We are a consumer brand for private-pool equipment, and we have our products made under contract. Our customers want a corded robotic cleaner that does the whole pool, because they now finish the walls and waterline by hand.

1. It cleans the floor, walls and waterline of pools up to 2 m deep, in tile, concrete or liner. It works in chlorinated or salt water up to 35 °C and stands in the sun between uses.
2. It covers 100 m² in a two-hour cycle and steers itself.
3. It draws at least 14 m³/h through a clean filter, holds back debris of 0.2 mm and larger, and stores at least 3.5 litres.
4. It runs from our existing poolside supply: 28 V DC, 150 W, with a keyed three-pin outlet for two power cores and one data core. It works up to 13 m from the supply, and its cable must not lie in its path.
5. Everything electrical in the water is sealed to IP68 at 2 m (0.2 bar).
6. A 100 N pull on the cable must not reach the electrical connection. A dealer can change the cable without opening any sealed housing.
7. The machine weighs no more than 9 kg dry, without cable, and fits a 500 mm cube in storage.
8. One person lifts it out of the pool by hand. Take 20 kg for the machine and the water still in it, even when it is gripped off centre. It drains within 30 seconds.
9. The user empties the debris from above, without tools and without turning the machine over.
10. The pump's outlet must not admit a child's test finger of 5.6 mm.
11. It lasts three seasons of 100 cycles each.
12. We need 15,000 a year.

Processes and suppliers are open.

---

## Staying on a vertical wall

The wall decides this machine. Dry, it may weigh 9 kg, or 88 N, far more than the jet of a small pump can hold on a wall. So most of the weight has to disappear under water. The plastics displace most of their own weight, and the sealed motor housing and closed-cell floats do the rest. Every other hollow is vented, because a trapped bubble would shift the balance. I aim for about 4 N of remaining weight.

The pump holds the machine on. It draws water in at the floor and throws it out at the top, so the jet pushes the machine against whatever it stands on. With 19 m³/h through a duct of about 31 cm² round its hub, the water leaves at 1.7 m/s and pushes with 1,000 × 0.0053 × 1.7 = 9 N. Suction underneath should bring that to about 15 N. Both are estimates to be tested.

For traction I use two foam rollers, each 296 mm long, between the side frames. They scrub and drive at once. Wheels with a separate brush would need another driven axle. Each roller is split into two halves of 145 mm, and the left and right halves turn separately, so the machine steers by speed difference.

At 36 rpm a 92 mm roller covers 10.4 m/min. Times 0.29 m of foam, that is 3 m²/min, or 100 m² in 33 minutes of perfect lanes. Two hours allow more than threefold overlap.

## Two drives and a pump in one dry box

I could put a gearmotor inside each roller half, since a 36 mm motor fits the 55 mm bore of the tube. That means four motors instead of two. At 408 g each, the extra pair would take an 8 kg machine to 8.8 kg. It also means four sealed drive shafts instead of two, and leads through the axles. So I use one gearmotor a side and a toothed belt to both rollers.

The worst drive load is a machine that has climbed too far out of the water. With 20 kg, water included, each side lifts 98 N at a radius of 46 mm, which is 4.5 N m at the rollers. Through 20 and 30 teeth that is 3.0 N m at the motor, just its rating before friction. Seals, bushes and belt ask for more, so it must be worked out how much, and for how long the motor may exceed its rating.

The belt is HTD 5M, 15 mm wide. Its lower run passes under the drive pulley between two 34 mm idlers, which give 128° of wrap and seven teeth in mesh. Each idler turns on an eccentric with 1.2 mm of throw and twelve settings, so there is no sliding tensioner to seize with sand. At 3 N m the belt pulls 3,000 / 15.9 = 188 N, so a set tension of about 100 N just keeps the slack run tight.

That tension loads the output shaft with 2 × 100 × sin 64° = 180 N, 24 mm outside the outer bearing. With 17.5 mm between the bearings, the outer one carries 180 × 41.5 / 17.5 = 427 N. A 6803, rated at over 1.6 kN dynamic and 0.9 kN static, takes that for tens of millions of turns, against 2 million in 600 hours, and about twice as much in short peaks, but a small gearbox should not. The stainless output shaft therefore has its own 6802 and 6803 in the housing. The gearmotor rides on the shaft, and a bracket on rubber grommets takes only the torque.

The two gearmotors lie end to end at axle height. The 57 mm pump motor stands upright above them with 2 mm to spare, and its propeller is directly on its shaft. All three share one housing, with one cord seal under its cover and two greased lip seals on each shaft. The pump motor is bolted to an aluminium head that lies in the flow and carries its heat away. A plastic head would insulate the hottest part.

The propeller has a 56 mm pitch. Without slip, 2.6 m/s through 29.6 cm² would be 28 m³/h. I expect 19, of which 16 pass the filter. The rest slips through the gaps round the baskets.

The deck over the pump measures 306 × 87 mm round a 66 mm duct, and suction pulls it down with about 23 N per kPa. A clogged filter may bring several kPa. Four feet on the duct therefore stop 0.5 mm above the pump head. The blades start with 3 mm under the grille and keep 2.5 mm.

## Debris, water and hands

A single top canister of 3.5 litres over 300 × 250 mm would add 47 mm of height, and the pump's duct would have to pass through it. I put one basket on each side of the motor housing instead. Each takes about 2.1 litres behind 180 µm mesh. A rubber flap over its inlet keeps the debris in when the pump stops. The baskets hang by their rims from the side frames and lift out under two sprung lids.

The lids' air passes 6 mm slits into the space over the spine and leaves by slots in their back edges. Holes straight through the spine's deck would let grit of up to 5 mm fall from there to the pump. The spine's own air therefore rises through two 5 mm holes into the outlet duct, above the grille, where only filtered water can run back.

The tub holds about 9 litres around its contents, and the foam soaks up another 2, so 20 kg is a fair lifting load. Two umbrella valves in the floor open sixteen 9.5 mm holes, 11.3 cm² in all. From a head of 165 mm the holes alone would empty the tub in about 15 seconds, but the 4.5 mm gap under the motor housing slows the flow.

The handle floats upright. One pivot is a spherical bearing and the other slides 39 mm each way in a slot, so the handle can skew. Its off-centre lift should make the machine creep along the waterline. The lift runs from grip to arms, studs and shell, then through four cleats into the side frames. Lifted at one end, 200 N bends the acetal stud over 7 mm on the slot's side, for about 11 MPa. The grip's waist also sees about 11 MPa, and a vent hole at its middle might treble that locally. Sun-warmed ASA has too little in reserve for that, and a grip that breaks could drop the machine on someone's feet. The vents therefore sit 92 mm to either side, where the grip is 56 mm deep instead of 31. Gripped right there, it bends with 200 × 92 × 276 / 368 = 13,800 N mm, which gives about 2 MPa, or 6 MPa at the hole. Some 12 cm³ of air stays in the waist, and the 4 N of remaining weight can spare its lift of 0.12 N. The two cleats on that side take 100 N each, or one takes up to 137 N when the stud is at the end of its slot.

The 15 m cable floats. With 1.5 mm² cores it has 0.35 ohm there and back, so 3.2 A in service costs 1.1 V. It ends in a plug on a potted socket in the housing. A clamp on the side frame, with ribs that bite 0.5 mm into the jacket, takes the pull.

## Making 15,000 a year

At this volume most plastic pieces are injection moulded, with draft on their walls and slides where side openings demand them. The two air holes into the spine's duct are drilled from below, as no slide can reach them. Shell, spine, lids, rails, arms and grip stand in the sun, so they are ASA. The acetal buttons and the ABS float on the cable are exposed too, and need a UV-stabilised grade. The side frames carry belts and rollers, so they are glass-filled PP. The tub is ABS and the motor housing PC-ABS, with its bearing and seal seats bored in line after moulding. Pulleys and bushes are acetal, which hardly swells in water.

The pump head is turned from 6061, because high-silicon casting alloys take a poor hard anodise. Output shafts are 316, ground at the bearing seats and seal tracks. The motor brackets are stamped. Roller tubes are cut from extruded tube and the mesh from a roll. Motors, belts, bearings, seals, connectors and screws are bought.

## Building and opening it

The motor unit is closed first and set in the tub. The side frames then close the tub round it and the rollers. Pulleys, idlers and belts go on from outside, followed by the rails, which also hold the axle ends. The cable, shell and handle come next, then the baskets, and last the spine with its lids.

Two side screws free the spine and bare the propeller. To change the cable, the dealer also lifts the shell, but the motor housing stays shut. Getting the housing out means removing a side frame.

## Verdict against the brief

The model does not yet have the rubber seals that the gaps round the baskets and buttons need before release.

1. Floor, walls and waterline: to be tested. The 4 N of remaining weight is a small difference between large numbers, and 100 g of error moves it by 1 N. Chlorine and salt at 35 °C, and sun between uses, call for soaking and weathering tests, above all of the acetal, the polyurethane belt and the NBR seals.
2. Coverage: 33 minutes of straight lanes for 100 m². The real pattern is to be tested, with the control program that steers it, which isn't in the model yet.
3. Flow: 16 m³/h estimated, to be tested. Debris: missed for grit up to about 2 mm. The mesh is 180 µm, but the baskets' inlets sit over their lips with gaps of 0.3 to 0.7 mm, the lids leave up to 0.4 mm over the rims and the tub's wall, the rims stand 0.5 mm off the spine, and pool water slips in beside the buttons' legs through 1.4 mm and round the rims' outer corners through about 2 mm. Before release, soft rubber seals must close these gaps and still let out the air under the rims; whether the baskets still seat and the lids still latch easily has to be tried. Storage: met, about 4.2 litres.
4. Supply: to be tested. Service draw is about 3.2 A of the 5.4 A available. All motors at rated torque would ask 5.8 A, so the controller slows the pump. The outlet's pin layout and data protocol must still be asked of the buyer. Reach: met, as 13 m away and 2 m down takes 13.2 m of the 15 m of cable, which floats.
5. Sealing at 0.2 bar: to be tested.
6. Cable pull: to be tested. Cable change with the housing shut: met.
7. Mass: 8 kg estimated, to be weighed. Size: met, at 450 mm wide, 418 mm high with the handle up, and at most 439 mm long with it folded and centred.
8. Lifting: the studs hold. Even borne at the slot's inner edge, 10 mm from the arm, 200 N gives 16 MPa, or about 32 MPa at the flat's corner, against some 60 MPa for acetal. The grip, the shell and the cleats are to be proof-loaded. Draining in 30 seconds is to be tested.
9. Emptying from above: met. A button frees each lid, and the basket lifts out by hand.
10. Test finger: met. The openings narrow downward to about 5.3 mm, which leaves only 0.3 mm for moulding tolerance, so each mould has to be gauged.
11. Life: 600 hours, to be tested on brushes and seals and, in salt water, on the anodised pump head beside its stainless screws.
12. Volume: met for moulding, as even four pieces a machine, at a minute each, take one mould 1,000 hours a year. Assembly time and suppliers' capacity are still to be worked out. Cost is not part of this check.

One weakness stays open, in the belt. The motors can reach 6 N m for short pulses, which is 377 N of pull. The slack run then goes loose and the belt may jump. The current limit acts only at those 6 N m, while 100 N of tension serves up to 2 × 100 × 15.9 = 3.2 N m. Before release the limit must come down or the tension go up, with bearings and idler posts recalculated for it.

design.py (build123d, millimetres) builds the pieces and their assembly, and ends with product, the parts list, where each made piece names the folder of its shop programs. Its other words: bodies: what moves as one, the first standing still; joins: how the copies of a body hold; joints: a tree, each at 0 in the pose drawn; stops: copies that meet at the end of a range; couples: gears, screws, belts and cables; rolls: how it runs on the floor; springs: their two ends; cables: drawn only; order: each copy with the way it comes from, and how far; show: about six seconds of the product at work; along: threaded on before the wire is fixed; limbs: a latch, tab or flap that bends as part of its piece; yearly: how many are made in a year; spec: the ratings, loads, sizes and flows of such a product; drives: what moves each axis. Part 1 of 3:

FILE: design.py
"""Corded wall-climbing pool cleaner with foam rollers. X runs across, the front is -Y, the cable side is +X."""
import math
from functools import cache

from build123d import *


WALL, THIN = 3, 2.5  # walls of large and of small mouldings
DRAFT, CORE_DRAFT = 1.0, 0.7  # on walls; on bosses, ribs and bores
PILOT, CLEAR, BOSS, PILOT_DEEP = 2.8, 3.9, 8, 12  # for 3.5 tapping screws
SMALL_PILOT, SMALL_CLEAR = 2.3, 3.2  # for 2.9 tapping screws
SPIGOT_D, SPIGOT_H = 6, 1.2  # pilots that locate tub and spine in the frames
PRESS = 0.08  # bushes and roller pulleys; each is also trapped between its shoulder and the next piece

# Shell: rows of height, half width, half length, corner radius, and the radii of the bowed side and end
SHELL_ROWS = [(77, 200, 175, 37, 1250, 1900), (148, 190, 168.5, 32, 1700, 1350), (219, 176, 158, 25, 2700, 1000)]
SHELL_FOOT, SHELL_TOP, CROWN_R, RIM_R = 83, 213.5, 500, 2.5
ARCH_X, ARCH_TOP, ARCH_R, ARCH_FOOT_R = 152, 127.5, 18, 10
SHELL_SCREW_Z, SHELL_SEAT_X, SHELL_PILOT = 202, 174, 16
CLEAT_X, CLEAT_Y, CLEAT_Z, CLEAT_W, CLEAT_H = 161.5, 105, 188, 17, 7.5  # four cleats under the lids bolt the shell to the frames
NOTCH_W, NOTCH_TOP, CABLE_D, CABLE_Z = 15, 120, 10, 108

# Lids, spine and buttons
LID_PLAN, LID_LAP = (173, 159, 22, 5000, 1100), 3.5
LID_T, LID_GAP, LID_BACK, LID_CUTOUT_R, LID_OPEN = 3.2, 0.3, 19, 36.5, 92
LID_SLOT, LID_REBATE = (106.5, 7, 9), (92, 22, 3.5)  # in the back edge: middle, width, depth
RIB_GAP, RIB_PLAY, LATCH_PLAY = 0.15, 0.4, 0.6  # over the basket's rim, far from the hinge and near it; under the barb
AIR_SLITS, AIR_SLIT_W, AIR_HOLE_D, AIR_HOLE_LEAN = (-60, 60), 6, 5, 19  # slits let the air out of the lids; slanted holes let that of the spine into the duct, above the grille
HINGE_Y, HINGE_Z, KNUCKLE_R, PIN_D, PIN_L = 15.5, 208, 3.7, 3, 40
KNUCKLES, LUG_X, LUG_R, SPRING_X = ((123.5, 129.6), (152.5, 163)), (130, 152.1), 4.8, 135
DECK_Z, DECK_Y, SKIRT_Z, DUCT_D, DUCT_Z, GRILLE_Z, GRILLE_H, VANES = 204, 43.7, 191, 66, 169, 185, 7, 28
SPINE_RIBS, VANE_T, GRILLE_HUB, GRILLE_RING = (65, 105), 1.5, 20, 39  # no opening of the grille passes a child's 5.6 mm finger
DUCT_FOOT_W, DUCT_FOOT_PLAY = 6, 0.5  # under suction the duct stands on the pump head with four feet, which keep the grille off the propeller
BUTTON_SIZE, BUTTON_R, BUTTON_Z, BUTTON_Y, BUTTON_LEAN, BUTTON_TRAVEL, BUTTON_RIDGES = 36, 10, 165, 167, 7.5, 4, (1, 6, 11)
SEAM_Y, HOOK_Y, HOOK_FOOT, STEM_D, GUIDE_Y, SPRING_SEAT_Y, BUTTON_GAP = 160.5, 146.3, 175.5, 9, 127.5, 163.5, 0.6
SNAP_T, SNAP_H, SNAP_BARB, SNAP_Y = 2, 6, 1.2, 123.2  # two legs key each button and snap behind the tub's wall
CATCH_Y, CATCH_W, CATCH_Z, CATCH_TOP, BARB_W = 149.5, 38, 180.5, 186.5, 18
LID_WIRE, LID_COIL_R, LID_COILS, LID_LEG, LID_PRELOAD = 1.0, 2.8, 11, 20, 115
BUTTON_WIRE, BUTTON_SPRING_D, BUTTON_COILS, BUTTON_FREE = 0.6, 5, 24, 44

# Rollers
AXLE_Y, AXLE_Z, AXLE_D, AXLE_END, AXLE_CHAMFER, RUN = 150, 46, 8, 198.5, 0.8, 0.25
ROLLER_D, FOAM_BORE, FOAM_IN, FOAM_OUT, RING_D, HUB_T = 92, 57, 3, 148, 58, 3.3
TUBE_D, TUBE_WALL, TUBE_IN, HUB_SPIGOT, JOURNAL_D, HEX_AF, HEX_L = 60, 2.5, 5, 14, 22, 17, 16
FRAME_BUSH_D, AXLE_BUSH_D, BUSH_FLANGE, SPACER_D = 27, 12.5, 1.2, 18
SPOKES, OUTER_DRAINS, INNER_DRAINS = 6, (19, 6), (17, 9)  # ribs and drain holes in hubs and pulleys: radius, width

# Belt drive: HTD 5M
PITCH, BELT_W, BELT_X, BELT_BACK, BELT_LAND, BELT_TEETH = 5, 15, 170, 1.17, 0.57, 158
TAKE_UP = 1.5  # the path is this much longer than the belt: half takes up the wheels' play, half stretches it to 100 N
ROLLER_TEETH, DRIVE_TEETH, PULLEY_X, PULLEY_L, FLANGE_T, TOOTH_TAPER = 30, 20, 167.5, 19, 2, 0.1
IDLER_D, IDLER_Y, IDLER_X, IDLER_L, POST_D, POST_HEX, POST_BOSS = 34, 36, 169, 17, 10, 7.5, 22
# Each idler runs on an eccentric with twelve settings; a pair moves the path by -2 to +4 mm, and is set so that 7 N press the top run down 5 mm
ECCENTRIC_D, THROW, ECCENTRIC_HEX = 16, 1.2, 21
DRIVE_X, DRIVE_L, SHAFT_X, SHAFT_D, SOCKET_END_D, COLLAR_D, SHAFT_END_D, SHAFT_HEX, SET_SCREWS_X = 169, 18.5, 114, 15, 14.8, 19, 13, 11, (119.5, 125.5)
SHAFT_LEAD_IN, SHAFT_CHAMFER, TAP_DRILL, TAP_L, DRILL_L = 2, 0.5, 3.3, 11, 14

# Rails and side frames
RAIL_X, RAIL_W, RAIL_R, RAIL_EDGE = 168, 36, 29, 12
GROOVE_L, GROOVE_W, GROOVE_DEEP = 326, 17, 2.5
RAIL_SCREW_Y, RAIL_SCREW_Z, RAIL_SEAT_X = 91, 58.5, 189
FRAME_X, FRAME_W, FRAME_Y, FRAME_FOOT = 153, 13, 134.5, 13
FRAME_RIBS_Z, FRAME_RIBS_Y = (84, 123.5), (-90, THROW - IDLER_Y, IDLER_Y - THROW, 90)
# With every hollow vented, the floats leave about 4 N of weight under water, against 15 N of jet and suction on a wall
TRIM_SIZE, TRIM_R, TRIM_Z = (240, 36, 24), 5, 142.2
END_FLOAT, END_FLOAT_X, END_FLOAT_Z = (112, 34, 26), 78, 153.2

# Tub and baskets
TUB_Z, TUB_TOP, TUB_Y, GUARD_R, SHELF_Z = 15, 190, 125, 49, 133
TUB_SCREWS = [(75, 19.6), (127, 106), (128, 180)]
SPINE_SPIGOT = (30, 196.5)
INTAKE_Y, INTAKE_L, INTAKE_W, DRAIN_X, DRAIN_D, DRAIN_HOLES, FLOOR_RIBS = 73, 220, 16, 95, 44, (14.5, 9.5, 8), (-45, 0, 45)
BASKET_Z, BASKET_WALL, BASKET_R = 32, 2.2, 5
# A basket hangs by its rim on the frames, between wedges that lead it down; its flared skirt slides over the intake's lip
LIP_Z, LIP_PLAY, SKIRT_FLARE, GUIDE_PLAY, FOOT_GUIDE_X = 30.5, (0.7, 0.3), 4.5, 0.4, 125
FINGER_X, FINGER_W, FINGER_Z = 78, 50, 176  # notches in the tub for the fingers to get under the rim; tongues of the lid shut them
BASKET_FOOT, BASKET_HEAD = (146, 55, 87, BASKET_Z), (151.8, 50, 118, 208)  # half length, inner side, outer side, height
RIM_X, RIM_IN, RIM_OUT, RIM_Z, RIM_SLOPE = 156, 44, 122, 203, 8
WINDOW_ROWS, WINDOW_COLUMNS, WINDOW_X, BAR, MESH_T, MESH_Z, MESH_SIZE, MESH_R = [(44, 108), (113, 177)], 4, 136, 5, 0.3, 111, (281, 146), 2
FLAP_SIZE, FLAP_R, FLAP_Y, FLAP_PEG_Y, FLAP_PEGS, FLAP_PEG_D = (236, 26, 1.5), 3, 70.7, 61.5, range(-110, 111, 44), 3
FLAP_HOLE_D, FLAP_PEG_HEAD, BASKET_SKIRT, BASKET_GATE_Y = FLAP_PEG_D + 0.2, (5.5, 1.2), 9.5, 57.9

# Motor unit
BOX_X, BOX_Y, BOX_R, BOX_Z, JOINT_Z, BOX_FLANGE, BOX_FLANGE_T = 132, 33, 10, 22.5, 80, 14.5, 5
CORD, CORD_OUT, COVER_T = 3, 4, 3.5
BOX_SCREWS = [(sx * x, sy * y) for x, y in ((22, 43), (108, 43), (142, 25)) for sx in (1, -1) for sy in (1, -1)]
MOUNTS = [(sx * 65, sy * 43) for sx in (1, -1) for sy in (1, -1)]
BEARINGS, BEARINGS_X, NOSE_D = ((15, 17.9, 24, 5), (17, 19.9, 26, 5)), (133.5, 151), 34.2  # 6802 and 6803: bore, inner ring, outside, width
DRIVE_SEAL, PUMP_SEAL = (15, 28, 5), (8, 22, 5)  # DIN 3760 AS, two on each shaft with grease between them
HOOD_X, HOOD_Y, HOOD_TOP, DESICCANT_X = 111, 31, 125, 62
MOTOR_X, MOTOR_D, GEAR_L, CAN_L, MOTOR_SHAFT, MOTOR_FLAT, MOTOR_SHAFT_L, MOTOR_BOSS, MOTOR_PCD = 109, 36, 39.5, 57, 8, 7, 20, 22, 28
BRACKET_T, BRACKET_W, BRACKET_FOOT, BRACKET_SEAT, BRACKET_LEG, BRACKET_HOLE = 2, 62, 18.5, 20, 19, (11, 23)
BRACKET_R, BRACKET_BORE, BRACKET_SLOT = 3, MOTOR_BOSS + 0.2, 3.2
GROMMET = (7, 10, 14, 1.8)  # bore, groove, outside, flange: each gearmotor rides on its output shaft, and its bracket takes only the torque
PUMP_Z, PUMP_D, PUMP_L, PUMP_PCD, PUMP_BOSS, PUMP_SHAFT_L, TOWER = 151, 57, 85, 40, 20, 28, (57.6, 65.4)
# The pump motor is bolted, with thermal paste, to a wetted aluminium head: 25 W of loss warm its can by about 40 K
HEAD_D, HEAD_T, HEAD_HUB, HEAD_PCD, HEAD_SEAT, HEAD_RING, HEAD_GROOVE, SCREW_GROOVE = 80, 3.5, 28, 73, 2.5, (59, 2), (2.7, 1.5), (6.4, 0.8)
PROPELLER_Z, PROPELLER_D, PROPELLER_H, PROPELLER_HUB, BLADES, BLADE_SWEEP, BLADE_PITCH, BLADE_T = 165.5, 63, 17.5, 14, 3, 84, 56, 2.4
BOARD_X, BOARD_Z, BOARD_SIZE, BOARD_HOLES = -71, 114, (72, 56, 1.6), [(sx * 31, sy * 23) for sx in (1, -1) for sy in (1, -1)]
# Plugs: place on the board, direction of the row, pitch, cores, height
PLUGS = {"supply": (-29, 0, 90, 3.96, 3, 11), "pump": (29, 0, 270, 3.96, 2, 11), "left": (14, 22, 0, 2.5, 2, 7), "right": (14, -22, 0, 2.5, 2, 7)}
SOCKET_M, SOCKET_NUT_S, CABLE_HOLE = 16, 22, 22  # the cable's plug passes the hole in the frame
CLAMP_L, CLAMP_FLANGE, CLAMP_EAR, CLAMP_SCREW_Y, CLAMP_BITE, CLAMP_RIBS = 24, (48, 13.5), (12, 11.2), 19, 0.5, (6, 11, 16)

# Handle; along the arm is measured from the pivot
PIVOT_Z, PIVOT_X, HANDLE_POSE, HANDLE_FOLD, HANDLE_SKEW = 175, 184, 76, 100, 6
STUD_D, STUD_ROOT_D, STUD_FLANGE_D, STUD_X, STUD_END, SLOT_W, SLOT_TRAVEL = 11.95, 13.8, 24, 177, 205.5, 12.6, 39
STUD_SCREW_X, STUD_NUT_X, PIVOT_PAD_X = 178, STUD_END + 2 * WALL, 179.4
SWIVEL, BALL_D, BALL_W = (12, 22, 7), 18, 10  # spherical plain bearing, ISO 12240-1 series E
ARM_W, ARM_L, ARM_T, ARM_X, ARM_BOW, ARM_BELLY = 45, 193, 27, 225, 760, 75
ARM_CROWN, ARM_KEEL, ARM_WALL, ARM_SEAT, ARM_EDGE = 3.5, 6.5, 2.2, 14, 1.6
ARM_SCREWS = [(u, v) for u in (-15, 15) for v in (22, 97, 166)]
TENON_W, TENON_H, TENON_X, PEG_X, PEG_D = 26, 36, 158, 170, 8
# Grip: rows of distance from the middle, inner and outer edge, half thickness, inner and outer corner radius
GRIP_END, VENT_X, DOWEL_X, DOWEL_V = 183, (150, 169, 92), 46, 226  # no vent weakens the grip's waist
GRIP_ROWS = [(0, 212, 243, 17, 12, 13), (23, 212, 243, 17, 12, 13), (46, 210, 242, 17, 12, 13), (69, 201, 240, 19, 12, 14), (92, 182, 238, 24, 13, 16),
             (115, 175, 235, 26, 13, 16), (138, 171, 232, 27, 13, 15), (161, 167, 228, 27, 13, 14), (184, 163, 223, 27, 13, 13)]
GRIP_FLOAT, GRIP_FLOAT_R, GRIP_FLOAT_X, GRIP_FLOAT_V = (46, 46, 47.5), 12, 110, 202

# Floating cable: the first half metre of its 15 m is drawn, from the motor unit through the capsule to the supply's plug
CAPSULE_D, CAPSULE_L, CAPSULE_TONGUE, CAPSULE_GRIP, CAPSULE_AT, CAPSULE_TURN = 38, 88, 58, CABLE_D - 0.2, (318, 118), 55
CAPSULE_TAB = (20, 4)
CAPSULE_CORE = (33.5, 62)  # foam, so that it floats with water inside
PLUG_D, PLUG_AT, PLUG_TURN = 25, (318, 255), 125

X, Y, Z = Vector(1, 0, 0), Vector(0, 1, 0), Vector(0, 0, 1)
BOTH, DIAGONALS = (1, -1), (45, 135, 225, 315)
CUT, KEEP = Mode.SUBTRACT, Mode.INTERSECT


# ---------------------------------------------------------------- features
def tan(degrees):
    return math.tan(math.radians(degrees))


def polar(r, degrees, z=0.0):
    return Vector(r * math.cos(math.radians(degrees)), r * math.sin(math.radians(degrees)), z)


def rod(at, way, d, length, draft=0.0):
    """A round boss or core pin, d across at its root, that narrows along its way by the draft."""
    plane = Plane(at, z_dir=way)
    if draft:
        return Solid.make_cone(d / 2, d / 2 - length * tan(draft), length, plane)
    return Solid.make_cylinder(d / 2, length, plane)


def pilot(at, way, d, depth):
    """The cored hole for a tapping screw, d across half way down."""
    return rod(at, way, d + depth * tan(CORE_DRAFT), depth, CORE_DRAFT)


def brick(x0, x1, y0, y1, z0, z1):
    return Solid.make_box(abs(x1 - x0), abs(y1 - y0), abs(z1 - z0), Plane((min(x0, x1), min(y0, y1), min(z0, z1))))


def pad(at, way, w, h, length, r=0.0, draft=0.0, across=X):
    """A rectangular boss, rib or pocket with round corners, that narrows along its way; w lies along across."""
    with BuildPart() as block:
        with BuildSketch(Plane(at, x_dir=across, z_dir=way)):
            if r >= h / 2:
                SlotOverall(w, h)
            elif r:
                RectangleRounded(w, h, r)
            else:
                Rectangle(w, h)
        extrude(amount=length, taper=draft)
    return block.part.solid()


def hexagon(at, way, flats, length, draft=0.0, turn=0.0):
    with BuildPart() as block:
        with BuildSketch(Plane(at, x_dir=X, z_dir=way)):
            RegularPolygon(flats / 2, 6, major_radius=False, rotation=turn)
        extrude(amount=length, taper=draft)
    return block.part.solid()


def prism(plane, points, length, draft=0.0):
    """A rib or wedge from its outline, drawn along the plane's normal, or against it if length is negative."""
    with BuildPart() as block:
        with BuildSketch(plane):
            Polygon(*points, align=None)
        extrude(amount=abs(length), dir=plane.z_dir * math.copysign(1, length), taper=draft)
    return block.part.solid()


def turned(*points):
    """A solid of revolution about Z from its half section."""
    with BuildPart() as body:
        with BuildSketch(Plane.XZ):
            Polygon(*points, align=None)
        revolve(axis=Axis.Z)
    return body.part


# ---------------------------------------------------------------- shell
def outline(z, half_x, half_y, corner, side_bow, end_bow, inset=0.0):
    """The body in plan: bowed sides and ends with round corners."""
    side, end = Vector(half_x - side_bow, 0), Vector(0, half_y - end_bow)
    a, b, span = side_bow - corner, end_bow - corner, (end - side).length
    along, way = (a * a - b * b + span * span) / (2 * span), (end - side).normalized()
    centre = side + way * along + Z.cross(way) * math.sqrt(a * a - along * along)
    first, last = (centre - side).normalized(), (centre - end).normalized()
    p, m, q = (centre + n * (corner - inset) for n in (first, (first + last).normalized(), last))
    edges = []
    for s in BOTH:
        edges += [Edge.make_three_point_arc((s * p.X, -s * p.Y, z), (s * (half_x - inset), 0, z), (s * p.X, s * p.Y, z)),
                  Edge.make_three_point_arc(*((s * v.X, s * v.Y, z) for v in (p, m, q))),
                  Edge.make_three_point_arc((s * q.X, s * q.Y, z), (0, s * (half_y - inset), z), (-s * q.X, s * q.Y, z)),
                  Edge.make_three_point_arc(*((-s * v.X, s * v.Y, z) for v in (q, m, p)))]
    return Face(Wire(edges))


def shell_plan(z):
    """The shell's row at any height."""
    t = (z - SHELL_ROWS[1][0]) / (SHELL_ROWS[2][0] - SHELL_ROWS[1][0])
    return [b + t * (c - a) / 2 + t * t * (a - 2 * b + c) / 2 for a, b, c in zip(*SHELL_ROWS)]


def crown(lift):
    """All that lies under the arched top, raised by lift."""
    return Solid.make_cylinder(CROWN_R + lift, 600, Plane((-300, 0, SHELL_TOP - CROWN_R), x_dir=-Z, z_dir=X))


def crown_z(y, lift=0.0):
    return SHELL_TOP - CROWN_R + math.sqrt((CROWN_R + lift) ** 2 - y * y)


def lid_prism(inset, draft=0.0):
    """The lids' outline from below their edge to above their top, narrowing upward."""
    lean = 25 * tan(draft)
    return Solid.make_loft([outline(DECK_Z + s * 25, *LID_PLAN, inset + s * lean).outer_wire() for s in (-1, 1)], ruled=True)


@cache
def shell_body(inset):
    with BuildPart() as body:
        loft([outline(*row, inset) for row in SHELL_ROWS])
        add(crown(-inset), mode=KEEP)
    return body.part


def shell_side_holes(s):
    """Screw well and handle pivot; on the cable side the pivot is a slot, with the cable's notch under it."""
    holes = [rod((s * (SHELL_SEAT_X - 1), 0, SHELL_SCREW_Z), s * X, CLEAR, 8), rod((s * (SHELL_SEAT_X + THIN), 0, SHELL_SCREW_Z), s * X, 7.2, 80, -CORE_DRAFT)]
    if s < 0:
        return holes + [rod((0.5 - STUD_X, 0, PIVOT_Z), -X, BALL_D + 1.4, 8), rod((SWIVEL[2] / 2 - PIVOT_X, 0, PIVOT_Z), -X, SWIVEL[1] - 0.1, 80)]
    return holes + [pad((PIVOT_X - 6, 0, PIVOT_Z), X, 2 * SLOT_TRAVEL + SLOT_W, SLOT_W, 80, SLOT_W, across=Y),
                    pad((PIVOT_X + 4, 0, NOTCH_TOP - 25), X, 50, NOTCH_W, 72, NOTCH_W, across=Z)]


@cache
def shell_end_holes(s):
    """Roller arch and button window."""
    with BuildPart() as arch:
        with BuildSketch(Plane.XZ.offset(-s * 150)) as face:
            half = [(ARCH_X + 14, SHELL_FOOT - 8), (ARCH_X + 14, SHELL_FOOT), (ARCH_X + 1, SHELL_FOOT), (ARCH_X - 1, ARCH_TOP)]
            Polygon(*half, *[(-x, z) for x, z in half[::-1]], align=None)
            fillet(face.vertices().group_by(Axis.Y)[-1], ARCH_R)
            fillet([v for v in face.vertices() if abs(abs(v.X) - ARCH_X - 1) < 0.01], ARCH_FOOT_R)
        extrude(amount=-s * 84)
    return [arch.part, pad((0, s * 158, BUTTON_Z), s * Y, BUTTON_SIZE + 2 * BUTTON_GAP, BUTTON_SIZE + 2 * BUTTON_GAP, 80, BUTTON_R + BUTTON_GAP)]


CLEATS = [(s, e * CLEAT_Y) for s in BOTH for e in BOTH]


def cleat_block(s, y):
    """A cleat's outside: it hangs from the rim, and its two cheeks reach the side wall."""
    block = pad((s * (CLEAT_X + 11.5), y, CLEAT_Z), Z, 32, CLEAT_W, 30, 0, -CORE_DRAFT)
    return block - pad((s * (CLEAT_X + 23.7), y, CLEAT_Z - 1), Z, 30, CLEAT_W - 2 * THIN + 0.6, 32, 0, CORE_DRAFT)


def cleat_well(s, y):
    """The room over a cleat's floor, and its screw hole."""
    return [pad((s * CLEAT_X, y, CLEAT_Z + WALL), Z, 12, CLEAT_W - 2 * THIN, 30, 0, -CORE_DRAFT), rod((s * CLEAT_X, y, CLEAT_Z), Z, CLEAR + 0.4, WALL)]


def make_shell():
    cleats = [cleat_block(*c) for c in CLEATS]
    seats = [pad((s * (SHELL_SEAT_X + 8), 0, SHELL_TOP), -Z, 16.2, 13, 18, 0, CORE_DRAFT) for s in BOTH]  # for the screws
    seats += [pad((-PIVOT_PAD_X, 0, PIVOT_Z + 12), (-1, 0, tan(CORE_DRAFT)), SWIVEL[1] + 5, SWIVEL[1] + 29, 20, 13, across=Y),  # carry the handle's swivel and stud
              pad((PIVOT_PAD_X, 0, PIVOT_Z + 14), (1, 0, tan(CORE_DRAFT)), 2 * SLOT_TRAVEL + SLOT_W + 5, 24, 20, 3, across=Y)]
    seats += [pad((-STUD_X - 0.3, 0, PIVOT_Z + 12), (-1, 0, tan(CORE_DRAFT)), 2.4, SWIVEL[1] + 28, 20, across=Y)]  # stops the stud's flange, which keeps the swivel in its seat
    with BuildPart() as shell:
        add(shell_body(0))
        fillet(shell.faces().sort_by(Axis.Z)[-1].edges(), RIM_R)
        add(shell_body(WALL) - seats - cleats, mode=CUT)
        add([brick(-220, 220, -200, 200, 60, SHELL_FOOT), lid_prism(LID_LAP, -DRAFT) - [c & brick(-220, 220, -200, 200, 60, CLEAT_Z + CLEAT_H) for c in cleats]], mode=CUT)
        add([h for c in CLEATS for h in cleat_well(*c)], mode=CUT)
        for s in BOTH:
            add(shell_side_holes(s), mode=CUT)
            add(shell_end_holes(s), mode=CUT)
    return shell.part


# ---------------------------------------------------------------- lids, spine, buttons
RIM = Plane((0, RIM_IN, RIM_Z), x_dir=X, z_dir=(0, tan(RIM_SLOPE), 1))  # underside of a basket's rim
PIN_X = KNUCKLES[1][1] - PIN_L
SKIRT_SPANS = [(-KNUCKLES[0][1], KNUCKLES[0][1]), (KNUCKLES[1][0], LID_PLAN[0] - LID_LAP - 0.5), (-KNUCKLES[1][0], LID_LAP + 0.5 - LID_PLAN[0])]


def rim_z(y, lift=0.0):
    return RIM_Z + lift - (y - RIM_IN) * tan(RIM_SLOPE)


def under_rim(lift):
    return pad(RIM.origin + RIM.z_dir * lift, -RIM.z_dir, 600, 600, 300)


def lid_gap(grow, draft):
    """The gap between the lids and their cut-out round the outlet."""
    with BuildPart() as gap:
        add([pad((0, 0, SHELL_TOP + 6), -Z, 400, 2 * (LID_BACK + grow), 60, 0, draft), rod((0, 0, SHELL_TOP + 6), -Z, 2 * (LID_CUTOUT_R + grow), 60, draft)])
    return gap.part


def lid_pin_hole(s):
    return rod((s * PIN_X, HINGE_Y, HINGE_Z), s * X, PIN_D + 0.2, 100)


def catch_window():
    return brick(-BARB_W / 2 - 1, BARB_W / 2 + 1, CATCH_Y - 1, 210, CATCH_Z, CATCH_TOP)


def finger_notch(x, y, inset=0.0):
    """A notch in the tub's wall, or the tongue that fills it."""
    return pad((x, y, FINGER_Z + inset), Z, FINGER_W - 2 * inset, 20, 50, 0, -8)


def lid_back_cuts():
    """A slot and a rebate at each side of the back edge, and the recess over each lug."""
    top = SHELL_TOP + LID_GAP + LID_T
    cuts = [pad((s * x, LID_BACK, top - deep), Z, w, 2 * back, 12, 0, -DRAFT) for s in BOTH for (x, w, deep), back in ((LID_SLOT, 5), (LID_REBATE, 1.3))]
    return cuts + [pad((s * sum(LUG_X) / 2, LID_BACK, HINGE_Z), Z, KNUCKLES[1][0] - KNUCKLES[0][1], 2 * THIN + 0.4, 12, 0, -DRAFT) for s in BOTH]


def make_lid():
    top = SHELL_TOP + 2
    with BuildPart() as ribs:
        add(lid_prism(LID_LAP + 2, -CORE_DRAFT))  # stiffening rib along the edge
        add(lid_prism(LID_LAP + 3.8, CORE_DRAFT), mode=CUT)
        add([crown(LID_GAP - 4), pad((0, -70, 170), Z, 400, 200, 60, 0, -CORE_DRAFT), pad((0, 160, 170), Z, CATCH_W + 4, 40, 60, 0, -CORE_DRAFT)], mode=CUT)
    with BuildPart() as frame:  # closes on the basket's rim
        middle, size = (0, (RIM_IN + RIM_OUT) / 2, top), (2 * RIM_X - 2, RIM_OUT - RIM_IN - 3)
        add(pad(middle, -Z, *size, 26, 6, CORE_DRAFT))
        add(pad(middle, -Z, size[0] - 4.2, size[1] - 4.2, 26, 4, -CORE_DRAFT), mode=CUT)
        add([under_rim(THIN + RIB_GAP), under_rim(THIN + RIB_PLAY) & brick(-200, 200, 0, RIM_OUT - 10, 0, top)], mode=CUT)
        add([pad((x, RIM_IN + 2, RIM_Z), Z, AIR_SLIT_W, 10, 20, 0, DRAFT) for x in AIR_SLITS], mode=CUT)
        add(pad((0, CATCH_Y + 1.3, CATCH_TOP + 8), -Z, CATCH_W, 3, CATCH_TOP + 11.5 - CATCH_Z, 0, CORE_DRAFT))  # catch
        chamfer(frame.edges().group_by(Axis.Z)[0].sort_by(Axis.Y)[0], 1.4)
        wall = brick(-200, 200, 0, 200, 0, TUB_TOP + 0.3) - [finger_notch(s * FINGER_X, TUB_Y, 0.4) for s in BOTH]
        add(pad((0, TUB_Y + 0.5, top), -Z, 2 * FRAME_X, 2.7, top - FINGER_Z, 0, CORE_DRAFT) - wall)  # closes on the tub's wall
        add(ribs.part)
        add(crown(LID_GAP + 1), mode=KEEP)
    skirt = [lid_gap(THIN, -DRAFT) & brick(a, b, 0, 60, DECK_Z + 0.5, 230) for a, b in SKIRT_SPANS]
    with BuildPart() as lid:
        add(lid_prism(0, DRAFT))
        add(crown(LID_GAP + LID_T), mode=KEEP)
        add([lid_gap(0, DRAFT), brick(-200, 200, -200, 0, 100, 300)], mode=CUT)
        fillet([e for e in lid.edges() if abs((e @ 0.5).X) < LID_CUTOUT_R and (e @ 0.5).Y < LID_BACK and abs((e % 0.5).Z) > 0.9], 6)  # corners of the cut-out
        fillet(lid.faces().sort_by(Axis.Z)[-1].edges(), 2.2)
        add(crown(LID_GAP) - skirt, mode=CUT)
        add(frame.part)
        add(lid_back_cuts(), mode=CUT)
        for s in BOTH:
            for start, end in KNUCKLES:
                with BuildSketch(Plane.YZ.offset(s * start)):
                    with Locations((HINGE_Y, HINGE_Z)):
                        Circle(KNUCKLE_R)
                        Rectangle(LID_BACK + 1 - HINGE_Y, 2 * KNUCKLE_R - 0.8, align=(Align.MIN, Align.CENTER))
                extrude(amount=s * (end - start))
            add(lid_pin_hole(s), mode=CUT)
            stop_y = HINGE_Y + SHELL_TOP - HINGE_Z + (SHELL_TOP + LID_T - HINGE_Z) * tan(LID_OPEN - 90)  # this corner meets the shell's rim when the lid stands open
            add(brick(s * SKIRT_SPANS[1][1], s * 200, 0, stop_y, 200, 230), mode=CUT)
        add(catch_window(), mode=CUT)
    return lid.part


def spine_end_holes(s):
    return [pilot((s * FRAME_X, 0, SHELL_SCREW_Z), -s * X, PILOT, SHELL_PILOT)] + [rod((s * (FRAME_X + 2), e * HINGE_Y, HINGE_Z), -s * X, PIN_D - 0.05, FRAME_X + 2.5 - LUG_X[0]) for e in BOTH]


def spring_pocket(s, e):
    """The pocket in a lug that holds its spring in line for the pin."""
    length, r = lid_spring_path()[2].Z, LID_COIL_R + LID_WIRE / 2 + 0.2
    return pad((s * (SPRING_X + length / 2), e * (HINGE_Y + 5 - r), DECK_Z), Z, length + LID_WIRE + 0.6, 10, 12, 0, -CORE_DRAFT)


def make_spine():
    deck_under, foot_z, mouth_z = DECK_Z - WALL, PUMP_Z + HEAD_T + DUCT_FOOT_PLAY, DUCT_Z + 2.5
    with BuildPart() as vane:
        with BuildSketch(Plane.XY.offset(GRILLE_Z)):
            with BuildLine():
                ThreePointArc(polar(8, 0), polar(21, 24), polar(DUCT_D / 2 + 1.5, 30))
                offset(amount=VANE_T / 2, kind=Kind.ARC)
            make_face()
        extrude(amount=GRILLE_H, taper=DRAFT)
    with BuildPart() as spine:
        with BuildSketch(Plane.YZ):
            lean = (DECK_Z - SKIRT_Z) * tan(DRAFT)
            Polygon((-DECK_Y, SKIRT_Z), (DECK_Y, SKIRT_Z), (DECK_Y - lean, DECK_Z), (lean - DECK_Y, DECK_Z), align=None)
        extrude(amount=FRAME_X, both=True)
        add(pad((0, 0, SKIRT_Z), Z, 2 * (FRAME_X - THIN), 2 * (DECK_Y - THIN), deck_under - SKIRT_Z, 2, DRAFT), mode=CUT)
        add([pad((s * x, 3, deck_under), -Z, 1.8, 2 * DECK_Y - 8, 8, 0, CORE_DRAFT) for s in BOTH for x in SPINE_RIBS])  # air passes their free ends
        add(rod((0, 0, deck_under), -Z, DUCT_D + 6.6, deck_under - foot_z, CORE_DRAFT))
        r = DUCT_D / 2
        add(turned((0, foot_z), (r + 0.6, foot_z), (r + 0.3, mouth_z), (r, GRILLE_Z), (r + 0.3, DECK_Z - 0.8), (r + 1, DECK_Z), (0, DECK_Z)), mode=CUT)
        inlet = turned((0, foot_z), (r + 5, foot_z), (r + 5, DUCT_Z), (r + 1.8, DUCT_Z), (r + 0.3, mouth_z), (0, mouth_z))
        feet = [pad((0, 0, mouth_z), -Z, 2 * DUCT_D, DUCT_FOOT_W, mouth_z - foot_z, 0, CORE_DRAFT, way) for way in (X, Y)]  # between the head's screws
        add(inlet - feet, mode=CUT)
        with PolarLocations(0, VANES // 2):
            add(vane.part)
        with PolarLocations(0, VANES // 2, 360 / VANES):  # every other vane ends at the ring
            add(vane.part - rod((0, 0, GRILLE_Z), Z, GRILLE_RING, GRILLE_H))
        add(rod((0, 0, GRILLE_Z), Z, GRILLE_RING + VANE_T, GRILLE_H, DRAFT) - rod((0, 0, GRILLE_Z), Z, GRILLE_RING - VANE_T, GRILLE_H, -DRAFT))
        add(rod((0, 0, GRILLE_Z), Z, GRILLE_HUB, GRILLE_H + 0.5, 1.5))
        add(rod((0, 0, GRILLE_Z), Z, GRILLE_HUB - 2 * THIN, GRILLE_H - 2, 1.5), mode=CUT)
        for s in BOTH:
            add(rod((s * FRAME_X, 0, SHELL_SCREW_Z), -s * X, BOSS, SHELL_PILOT + 2))  # the shell's screw ends here
            add(rod((s * 44, 0, DECK_Z - 7.8), Z * tan(AIR_HOLE_LEAN) - X * s, AIR_HOLE_D, 16), mode=CUT)  # drilled from below
            for e in BOTH:
                add(rod((s * FRAME_X, e * SPINE_SPIGOT[0], SPINE_SPIGOT[1]), s * X, SPIGOT_D, SPIGOT_H, 5))
                with BuildSketch(Plane.YZ.offset(s * LUG_X[0])):  # hinge lug
                    with Locations((e * HINGE_Y, HINGE_Z)):
                        Circle(LUG_R)
                    Polygon(*[(e * HINGE_Y + a, b) for a, b in ((-LUG_R - 0.3, DECK_Z), (LUG_R + 0.3, DECK_Z), (LUG_R, HINGE_Z), (-LUG_R, HINGE_Z))], align=None)
                extrude(amount=s * (LUG_X[1] - LUG_X[0]))
                add(spring_pocket(s, e), mode=CUT)
            add(spine_end_holes(s), mode=CUT)
    return spine.part


def button_face(depth):
    """All that lies outside the button's leaning face, moved in by depth."""
    lean = Vector(0, 1, tan(BUTTON_LEAN)).normalized()
    return pad(Vector(0, BUTTON_Y, BUTTON_Z) - lean * depth, lean, 80, 80, 30)


def button_gap():
    """The room for the lid's catch, between the hook and the face."""
    return pad((0, (HOOK_Y + THIN + SEAM_Y) / 2, HOOK_FOOT), Z, 60, SEAM_Y - HOOK_Y - THIN, 30, 0, -DRAFT)


def barb_window():
    return pad((0, HOOK_Y - 2, (HOOK_FOOT + CATCH_Z + LATCH_PLAY) / 2), Y, BARB_W + 0.4, CATCH_Z + LATCH_PLAY - HOOK_FOOT, CATCH_Y + 4.6 - HOOK_Y, 0, 0)


def snap_slab():
    """The height of the button's legs, which narrow toward their tips."""
    return pad((0, SEAM_Y, BUTTON_Z), -Y, 60, SNAP_H, SEAM_Y - SNAP_Y + 4, 0, CORE_DRAFT)


def snap_leg(s):
    root, neck = BUTTON_SIZE / 2, BUTTON_SIZE / 2 + (SEAM_Y - SNAP_Y) * tan(CORE_DRAFT)
    half = [(root, SEAM_Y), (neck, SNAP_Y), (neck + SNAP_BARB, SNAP_Y), (neck + SNAP_BARB - 0.1, SNAP_Y - 0.6), (neck - 0.6, SNAP_Y - 3.6), (neck - SNAP_T, SNAP_Y - 3.6), (root - SNAP_T, SEAM_Y)]
    return prism(Plane.XY.offset(BUTTON_Z - SNAP_H), [(s * x, y) for x, y in half], 2 * SNAP_H) & snap_slab()


def make_button():
    centre = lambda y: (0, y, BUTTON_Z)
    with BuildPart() as room:
        add(pad(centre(HOOK_Y), Y, BUTTON_SIZE - 2 * THIN, BUTTON_SIZE - 2 * THIN, 25, BUTTON_R - THIN, CORE_DRAFT))
        add([button_face(3.5), pad((0, 140, HOOK_FOOT + 7.4), Y, 60, 20, 40, 0, -CORE_DRAFT)], mode=CUT)
    with BuildPart() as button:
        add([pad(centre(SEAM_Y), way, BUTTON_SIZE, BUTTON_SIZE, SEAM_Y - HOOK_Y, BUTTON_R, CORE_DRAFT) for way in (Y, -Y)])
        add([button_face(0), room.part, button_gap(), pad((0, HOOK_Y - 1, HOOK_FOOT + 10), Y, 60, 20, THIN + 2)], mode=CUT)
        add([snap_leg(s) for s in BOTH])
        add(rod(centre(BUTTON_Y - 2), -Y, STEM_D, BUTTON_Y - 2 - GUIDE_Y - BUTTON_TRAVEL, CORE_DRAFT))
        add(rod(centre(SPRING_SEAT_Y), -Y, BUTTON_SPRING_D + 0.3, SPRING_SEAT_Y - GUIDE_Y, -CORE_DRAFT), mode=CUT)
        add(brick(-BARB_W / 2 - 4, BARB_W / 2 + 4, HOOK_Y, HOOK_Y + THIN, HOOK_FOOT - 1, CATCH_TOP - 0.5))
        with BuildSketch(Plane.YZ):  # barb, with a steep lead-in
            Polygon((HOOK_Y + THIN, CATCH_Z + LATCH_PLAY), (CATCH_Y + THIN, CATCH_Z + LATCH_PLAY), (CATCH_Y + THIN, CATCH_Z + LATCH_PLAY + 0.6), (HOOK_Y + THIN, CATCH_TOP - 0.5), align=None)
        extrude(amount=BARB_W / 2, both=True)
        add(barb_window(), mode=CUT)
        add([pad((0, BUTTON_Y - up * tan(BUTTON_LEAN) - 0.5, BUTTON_Z + up), Y, 10, 1.6, 1, 1.6, 5) for up in BUTTON_RIDGES])  # finger ridges
    return button.part


def lid_spring_legs():
    """Directions of the two legs, in degrees above the deck: one lies on the deck, one presses under the lid."""
    reach, foot = math.hypot(LID_LEG, LID_COIL_R), math.degrees(math.atan2(LID_COIL_R, LID_LEG))
    low = math.degrees(math.asin((DECK_Z + LID_WIRE / 2 - HINGE_Z) / reach)) + foot
    high = math.degrees(math.asin((crown_z(HINGE_Y + LID_LEG, LID_GAP) - LID_WIRE / 2 - HINGE_Z) / reach)) - foot
    return low, high


def lid_spring_path():
    """Tip and root of the upper leg, root and tip of the lower one; the coil lies about Z, and Y is up."""
    low, high = lid_spring_legs()
    length = (LID_COILS + (180 + low - high) / 360) * LID_WIRE * 1.05
    first, last = polar(LID_COIL_R, high + 90), polar(LID_COIL_R, low - 90, length)
    return first + polar(LID_LEG, high), first, last, last + polar(LID_LEG, low)


def make_lid_spring():
    tip, first, last, end = lid_spring_path()
    with BuildPart() as spring:
        with BuildSketch(Plane.XZ):
            with Locations((LID_COIL_R, last.Z / 2)):
                SlotOverall(last.Z + LID_WIRE + 0.04, LID_WIRE + 0.04, rotation=90)
        revolve(axis=Axis.Z)
        add([rod(a, b - a, LID_WIRE, LID_LEG) for a, b in ((first, tip), (last, end))])
    return spring.part


def make_button_spring():
    with BuildPart() as spring:
        with BuildSketch():
            Circle(BUTTON_SPRING_D / 2)
            Circle(BUTTON_SPRING_D / 2 - BUTTON_WIRE, mode=CUT)
        extrude(amount=SPRING_SEAT_Y - GUIDE_Y)
    return spring.part


# ---------------------------------------------------------------- belt drive; Z of these pieces points outward
def pitch_r(teeth):
    return teeth * PITCH / math.tau


def belt_runs(idler_up):
    """The pitch line from the bottom of the drive pulley, anticlockwise: (centre, signed radius, angle in, sweep, straight run after it)."""
    big, idler = pitch_r(ROLLER_TEETH), -IDLER_D / 2 - BELT_BACK
    wheels = [(Vector(0, 0), pitch_r(DRIVE_TEETH)), (Vector(IDLER_Y, idler_up), idler), (Vector(AXLE_Y, 0), big), (Vector(-AXLE_Y, 0), big), (Vector(-IDLER_Y, idler_up), idler)]
    headings, straights = [], []
    for (a, ra), (b, rb) in zip(wheels, wheels[1:] + wheels[:1]):
        headings.append(math.atan2((b - a).Y, (b - a).X) - math.asin((rb - ra) / (b - a).length))
        straights.append(math.sqrt((b - a).length ** 2 - (rb - ra) ** 2))
    return [(c, r, headings[k - 1], (headings[k] - headings[k - 1]) * math.copysign(1, r) % math.tau, straights[k]) for k, (c, r) in enumerate(wheels)]


def idler_height():
    """Where the idlers stand when the belt is tensioned."""
    low, high = -12.0, 0.0
    for _ in range(30):
        up = (low + high) / 2
        low, high = (up, high) if sum(abs(r) * sweep + run for _, r, _, sweep, run in belt_runs(up)) < BELT_TEETH * PITCH + TAKE_UP else (low, up)
    return up


IDLER_UP = idler_height()
RUNS, TOOTH_STEP = belt_runs(IDLER_UP), PITCH + TAKE_UP / BELT_TEETH


def on_belt(s, depth=0.0):
    """The point s along the pitch line from the bottom of the drive pulley, and depth toward the teeth."""
    s = (s + RUNS[0][1] * RUNS[0][3] / 2) % (BELT_TEETH * TOOTH_STEP)
    for centre, r, heading, sweep, run in RUNS:
        arc = min(s, abs(r) * sweep)
        angle = math.degrees(heading + arc / r)
        if s - arc <= run + 1e-6:
            return centre + polar(r - depth, angle - 90) + polar(s - arc, angle)
        s -= arc + run


def roller_phase(end):
    """How far the pulley at that end is turned, so that a groove takes a tooth."""
    centre = Vector(end * AXLE_Y, 0)
    tooth = max((on_belt(k * TOOTH_STEP) - centre for k in range(BELT_TEETH)), key=lambda p: p.X * end)
    return math.degrees(math.atan2(tooth.Y, tooth.X)) % (360 / ROLLER_TEETH)


def make_belt():
    tooth = [(-1.7, 0), (-1.3, 1.1), (-0.5, 1.95), (0.5, 1.95), (1.3, 1.1), (1.7, 0)]
    with BuildPart() as belt:
        with BuildSketch():
            with BuildLine():
                s = -RUNS[0][1] * RUNS[0][3] / 2
                for _, r, _, sweep, run in RUNS:
                    arc = abs(r) * sweep
                    ThreePointArc(*(on_belt(s + f * arc, -BELT_BACK) for f in (0, 0.5, 1)))
                    Line(on_belt(s + arc, -BELT_BACK), on_belt(s + arc + run, -BELT_BACK))
                    s += arc + run
            make_face()
            Polygon(*[tuple(on_belt(k * TOOTH_STEP + a, BELT_LAND + b))[:2] for k in range(BELT_TEETH) for a, b in tooth], align=None, mode=CUT)
        extrude(amount=BELT_W)
    return belt.part


def toothed(teeth, z, less=0.0):
    """The outline of an HTD 5M pulley, with a groove on X; less takes that much off all round."""
    r, step, edges = pitch_r(teeth) - BELT_LAND - 0.02 - less, 360 / teeth, []
    for k in range(teeth):
        at = lambda along, deep, n=k: polar(r - deep, n * step + math.degrees(along / pitch_r(teeth)), z)
        mouth, flank = 1.85 + less, 1.5 + less
        edges += [Edge.make_line(at(-mouth, 0), at(-flank, 1.1)), Edge.make_three_point_arc(at(-flank, 1.1), at(0, 2.2), at(flank, 1.1)),
                  Edge.make_line(at(flank, 1.1), at(mouth, 0)), Edge.make_three_point_arc(at(mouth, 0), at(PITCH / 2, 0), at(-mouth, 0, k + 1))]
    return Face(Wire(edges))


def make_roller_pulley():
    web, root = PULLEY_L - THIN, pitch_r(ROLLER_TEETH) - BELT_LAND - 2.3
    with BuildPart() as pulley:
        loft([toothed(ROLLER_TEETH, FLANGE_T, -TOOTH_TAPER), toothed(ROLLER_TEETH, PULLEY_L, TOOTH_TAPER)], ruled=True)
        add([rod((0, 0, 0), Z, 2 * pitch_r(ROLLER_TEETH) + 3.2, FLANGE_T), rod((0, 0, PULLEY_L), Z, 14, THIN, DRAFT)])
        add(rod((0, 0, 0), Z, 2 * (root - 2), web, CORE_DRAFT), mode=CUT)
        add(hexagon((0, 0, web), -Z, HEX_AF + 2 * THIN, web, CORE_DRAFT))
        with PolarLocations(0, SPOKES):
            add(pad((15.5, 0, web), -Z, 8.5, 1.8, web - 1, 0, CORE_DRAFT))
        add([hexagon((0, 0, 0), Z, HEX_AF - PRESS, web, CORE_DRAFT), rod((0, 0, web), Z, AXLE_D + RUN, 6, -CORE_DRAFT)], mode=CUT)
    return pulley.part


def make_drive_pulley():
    top, r = DRIVE_L - FLANGE_T, pitch_r(DRIVE_TEETH)
    with BuildPart() as pulley:
        loft([toothed(DRIVE_TEETH, 0, TOOTH_TAPER), toothed(DRIVE_TEETH, top, -TOOTH_TAPER)], ruled=True)
        add(rod((0, 0, 0), Z, 2 * r - 3.6, top, -45), mode=KEEP)  # leads the teeth into the belt
        add(rod((0, 0, top), Z, 2 * r + 3, FLANGE_T))
        add(rod((0, 0, 0), Z, 22, top - 0.5, CORE_DRAFT), mode=CUT)
        add(rod((0, 0, top), -Z, 17.4, top, CORE_DRAFT))
        with PolarLocations(0, SPOKES, 180 / SPOKES):
            add(pad((9.7, 0, top), -Z, 4, 1.8, top - 1, 0, CORE_DRAFT))
        add([hexagon((0, 0, DRIVE_L / 2), way, SHAFT_HEX - 0.1, DRIVE_L / 2, -0.55) for way in (Z, -Z)], mode=CUT)  # cored from both ends, so that it is tight on the shaft with little draft
    return pulley.part


def make_idler():
    """Its web lies toward the frame."""
    length = IDLER_L - 0.6
    lean = length * tan(CORE_DRAFT)
    r, bore, web = (IDLER_D + lean) / 2, (ECCENTRIC_D + RUN) / 2, length - 2.2
    with BuildPart() as idler:
        add(turned((bore, 0), (bore + 1.9, 0), (bore + 1.9 + lean, web), (r - 2 - lean, web), (r - 2, 0), (r, 0), (r - lean, length), (bore - lean, length)))
        with PolarLocations((bore + r) / 2, SPOKES):
            add(pad((0, 0, web), -Z, r - bore - 2, 1.6, web - 1, 0, CORE_DRAFT))
    return idler.part


def make_eccentric():
    """The post lies on Z; a spanner turns the flange, whose twelve points lock on the post's hexagon."""
    with BuildPart() as sleeve:
        add([rod((THROW, 0, IDLER_L), -Z, ECCENTRIC_D, IDLER_L, CORE_DRAFT), hexagon((THROW, 0, IDLER_L), Z, ECCENTRIC_HEX, THIN, DRAFT)])
        chamfer(sleeve.edges().group_by(Axis.Z)[0], 0.4)
        add([rod((0, 0, 0), Z, POST_D + 0.1, IDLER_L, CORE_DRAFT), *(hexagon((0, 0, IDLER_L), Z, POST_HEX + 0.1, THIN, turn=a) for a in (0, 30))], mode=CUT)
    return sleeve.part


SHAFT_SHOULDER, SHAFT_L, SOCKET_D, SOCKET_L = DRIVE_X - SHAFT_X, DRIVE_X + DRIVE_L - SHAFT_X, MOTOR_SHAFT + 0.03, MOTOR_X + MOTOR_SHAFT_L + 2 - SHAFT_X
SEATS = [(x - SHAFT_X, x + bearing[3] - SHAFT_X) for x, bearing in zip(BEARINGS_X, BEARINGS)]


def shaft_profile(stock=0.0):
    """Diameters along the output shaft: socket, 6802 seat, collar, 6803 seat, seal track, lead-in for the seals, pulley end; stock is left for grinding."""
    (a, b), (c, d), edge = *SEATS, SHAFT_CHAMFER
    small, large = SHAFT_D + 2 * stock, BEARINGS[1][0] + 2 * stock
    return [(SOCKET_END_D - 2 * edge, 0), (SOCKET_END_D, edge), (SOCKET_END_D, a - 1), (small, a), (small, b), (BEARINGS[1][0], b), (COLLAR_D, b + 2), (COLLAR_D, c),
            (large, c), (large, d - edge), (large - 2 * edge, d), (small, d), (small, SHAFT_SHOULDER - SHAFT_LEAD_IN), (SHAFT_END_D, SHAFT_SHOULDER),
            (SHAFT_END_D, SHAFT_L - 1.3), (SHAFT_END_D - 2.6, SHAFT_L)]


def make_output_shaft():
    end, edge = SHAFT_L, SHAFT_CHAMFER
    with BuildPart() as shaft:
        add(turned((0, 0), *[(d / 2, z) for d, z in shaft_profile()], (0, end)))
        add(turned((0, 0), (SOCKET_D / 2 + edge, 0), (SOCKET_D / 2, edge), (SOCKET_D / 2, SOCKET_L), (0, SOCKET_L + 2.4)), mode=CUT)
        add(turned((0, end), (0, end - DRILL_L - 1), (TAP_DRILL / 2, end - DRILL_L), (TAP_DRILL / 2, end - TAP_L), (2, end - TAP_L), (2, end)), mode=CUT)  # M4
        add(rod((0, 0, SHAFT_SHOULDER), Z, COLLAR_D, DRIVE_L) - hexagon((0, 0, SHAFT_SHOULDER), Z, SHAFT_HEX, DRIVE_L), mode=CUT)
        add([rod((0, 0, x - SHAFT_X), Y, 4, SHAFT_D) for x in SET_SCREWS_X], mode=CUT)  # M4
    return shaft.part


# ---------------------------------------------------------------- rollers; Z points outward
def make_foam_sleeve():
    with BuildPart() as sleeve:
        with BuildSketch():
            Circle(ROLLER_D / 2)
            Circle(FOAM_BORE / 2, mode=CUT)  # stretched on
        extrude(amount=FOAM_OUT - FOAM_IN)
    return sleeve.part


def make_roller_tube():
    with BuildPart() as tube:
        with BuildSketch():
            Circle(TUBE_D / 2)
            Circle(TUBE_D / 2 - TUBE_WALL, mode=CUT)
        extrude(amount=FOAM_OUT - TUBE_IN)
    return tube.part

def hub_spigot(z, way):
    """The spigot of a hub, cemented into the tube."""
    d = TUBE_D - 2 * TUBE_WALL - 0.06
    return rod((0, 0, z), way, d, HUB_SPIGOT, CORE_DRAFT) - rod((0, 0, z), way, d - 2 * THIN, HUB_SPIGOT, -CORE_DRAFT)


def make_outer_hub():
    shoulder = PULLEY_X - FOAM_OUT
    with BuildPart() as hub:
        add([rod((0, 0, 0), Z, RING_D, HUB_T, 2), hub_spigot(0, -Z), rod((0, 0, HUB_T), Z, JOURNAL_D, shoulder - HUB_T, CORE_DRAFT)])
        add(hexagon((0, 0, shoulder), Z, HEX_AF, HEX_L, CORE_DRAFT))
        chamfer(hub.edges().group_by(Axis.Z)[-1], 0.6)
        add([rod((0, 0, 0), Z, JOURNAL_D - 6, shoulder - WALL, CORE_DRAFT), rod((0, 0, shoulder - WALL), Z, 11, HEX_L + WALL, CORE_DRAFT)], mode=CUT)
        bore = TUBE_D / 2 - TUBE_WALL + 0.2
        with PolarLocations((OUTER_DRAINS[0] + bore) / 2, SPOKES):  # these slots reach the tube's bore, so that it keeps no air
            add(pad((0, 0, -HUB_SPIGOT), Z, bore - OUTER_DRAINS[0], OUTER_DRAINS[1], HUB_SPIGOT + HUB_T, 0, CORE_DRAFT), mode=CUT)
    return hub.part


def make_inner_hub():
    web = TUBE_IN - FOAM_IN
    with BuildPart() as hub:
        add([rod((0, 0, 0), Z, TUBE_D, web), hub_spigot(web, Z), rod((0, 0, web), Z, AXLE_BUSH_D + 2 * THIN, HUB_SPIGOT, CORE_DRAFT)])
        with PolarLocations(INNER_DRAINS[0] - 0.3, SPOKES):
            add(pad((0, 0, web), Z, 18, 1.6, HUB_SPIGOT - 4, 0, CORE_DRAFT))
        add(rod((0, 0, 0), Z, AXLE_BUSH_D - PRESS, web + HUB_SPIGOT, CORE_DRAFT), mode=CUT)
        with PolarLocations(INNER_DRAINS[0], SPOKES, 180 / SPOKES):
            add(rod((0, 0, 0), Z, INNER_DRAINS[1], web), mode=CUT)
    return hub.part


def bush(bore, outside, flange, length):
    with BuildPart() as sleeve:
        add([rod((0, 0, 0), -Z, flange, BUSH_FLANGE), rod((0, 0, 0), Z, outside, length, CORE_DRAFT)])
        chamfer(sleeve.edges().group_by(Axis.Z)[-1], 0.4)
        add(rod((0, 0, -BUSH_FLANGE), Z, bore, length + BUSH_FLANGE, CORE_DRAFT), mode=CUT)
    return sleeve.part


def make_axle_bush():
    return bush(AXLE_D + RUN + 0.3, AXLE_BUSH_D, SPACER_D, 12)


def make_frame_bush():
    return bush(JOURNAL_D + RUN + PRESS, FRAME_BUSH_D, 33, FRAME_W + 0.8)


def make_centre_spacer():
    with BuildPart() as spacer:
        with BuildSketch():
            Circle(SPACER_D / 2)
            Circle(AXLE_D / 2 + RUN / 2, mode=CUT)
        extrude(amount=WALL)
    return spacer.part


def make_axle():
    with BuildPart() as axle:
        with BuildSketch():
            Circle(AXLE_D / 2)
        extrude(amount=2 * AXLE_END)
        chamfer(axle.edges().filter_by(GeomType.CIRCLE), AXLE_CHAMFER)
    return axle.part


# ---------------------------------------------------------------- rails and side frames; Z points outward, Y up
@cache
def rail_body(inset):
    with BuildPart() as body:
        with BuildSketch():
            SlotCenterToCenter(2 * AXLE_Y, 2 * (RAIL_R - inset))
        extrude(amount=RAIL_W - inset, taper=DRAFT)
        fillet(body.edges().group_by(Axis.Z)[-1], RAIL_EDGE - inset)
        with BuildSketch(Plane.XY.offset(RAIL_W - inset)):
            SlotOverall(GROOVE_L + inset, GROOVE_W + inset)
        extrude(amount=-GROOVE_DEEP, taper=55, mode=CUT)
        fillet(body.edges().group_by(Axis.Z)[-1].filter_by(lambda e: max(abs((e @ t).Y) for t in (0, 0.5)) < GROOVE_W / 2 + 2), 3)
    return body.part


def make_rail():
    seat, up, back = RAIL_SEAT_X - RAIL_X, RAIL_SCREW_Z - AXLE_Z, AXLE_END + 0.5 - RAIL_X
    socket = PULLEY_X + PULLEY_L + THIN + 0.6 - RAIL_X
    bosses = [b for s in BOTH for b in (rod((s * RAIL_SCREW_Y, up, seat - 1.5), Z, 12.5, 20, -CORE_DRAFT), rod((s * AXLE_Y, 0, socket), Z, 13, 20, -CORE_DRAFT))]
    with BuildPart() as rail:
        add(rail_body(0))
        add(rail_body(THIN) - bosses, mode=CUT)
        for s in BOTH:
            at = lambda z: (s * RAIL_SCREW_Y, up, z)
            add([rod(at(seat + THIN), Z, 7.6, 20, -CORE_DRAFT), rod(at(seat), Z, CLEAR, THIN), rod(at(seat), -Z, 9.3, 2, -10)], mode=CUT)
            add([rod((s * AXLE_Y, 0, back), -Z, AXLE_D + 0.02, back - socket, -CORE_DRAFT), rod((s * AXLE_Y, 0, socket), Z, AXLE_D + 1.4, 0.8, 40)], mode=CUT)
    return rail.part


FRAME_SCREWS = [(e * y, z) for y, z in TUB_SCREWS for e in BOTH]


POSTS = [Vector(s * (IDLER_Y - THROW), AXLE_Z + IDLER_UP) for s in BOTH]


def frame_back_holes():
    """What is cored from the frame's inner face."""
    nose = NOSE_D - 2 * (FRAME_X - BOX_X) * tan(CORE_DRAFT) + 0.3
    holes = [rod((0, SHELL_SCREW_Z, 0), Z, CLEAR + 0.3, SHELL_SEAT_X - FRAME_X, CORE_DRAFT), rod((0, AXLE_Z, 0), Z, nose, FRAME_W, CORE_DRAFT), rod((0, AXLE_Z, 0), Z, nose + 1.6, 1, 45)]
    for s, post in zip(BOTH, POSTS):
        holes += [rod((s * AXLE_Y, AXLE_Z, 0), Z, FRAME_BUSH_D - PRESS, FRAME_W, CORE_DRAFT), rod(post, Z, POST_BOSS - 2 * THIN, IDLER_X - FRAME_X - 4, CORE_DRAFT), rod(post, Z, 5, IDLER_X - FRAME_X - 1, CORE_DRAFT),
                  rod((s * RAIL_SCREW_Y, RAIL_SCREW_Z, 0), Z, 5, 20, CORE_DRAFT), pad((s * CLEAT_Y, CLEAT_Z - 8.5, 0), Z, 4, 12, 4.6, 0, CORE_DRAFT),
                  pad((s * SPINE_SPIGOT[0], SPINE_SPIGOT[1] + 6, 0), Z, SPIGOT_D + 12, SPIGOT_D + 0.15, SPIGOT_H + 0.05, SPIGOT_D, across=Y)]  # the spine lifts out of these
    return holes


def frame_top_holes():
    """What is cored from the frame's top edge: a seat and a screw hole for each of the shell's cleats."""
    seat = lambda s, out: (s * CLEAT_Y, CLEAT_Z, out)
    return [h for s in BOTH for h in (pad(seat(s, WALL + 6.5), Y, CLEAT_W + 1.6, 12, 60, 0, -CORE_DRAFT), pilot(seat(s, CLEAT_X - FRAME_X), -Y, PILOT, PILOT_DEEP + 2))]


def frame_guides(s):
    """Two wedges on the inner face: one leads a basket's foot along its length, one keeps its rim off the spine."""
    foot, reach = BASKET_FOOT[0] + GUIDE_PLAY + MESH_T, RIM_Z - 12
    ramp = prism(Plane.YZ.offset(s * INTAKE_Y - 5), [(BASKET_Z - 4, 0), (BASKET_Z - 3.8, foot - FRAME_X), (BASKET_Z + 4, foot + 0.2 - FRAME_X), (BASKET_Z + 40, 0)], 10)
    side = basket_at(reach)[1] - GUIDE_PLAY
    ledge = [(DECK_Y + 0.5, RIM_Z - 3), (side, reach + 2), (side, reach - 3), (side - 2, reach - 3), (side - 2, reach + 1), (DECK_Y + 0.5, RIM_Z - 7)]
    return [ramp & pad((s * INTAKE_Y, BASKET_Z + 18, 0), -Z, 2.4, 60, 10, 0, DRAFT), prism(Plane.XY, [(s * y, z) for y, z in ledge], -10, CORE_DRAFT)]
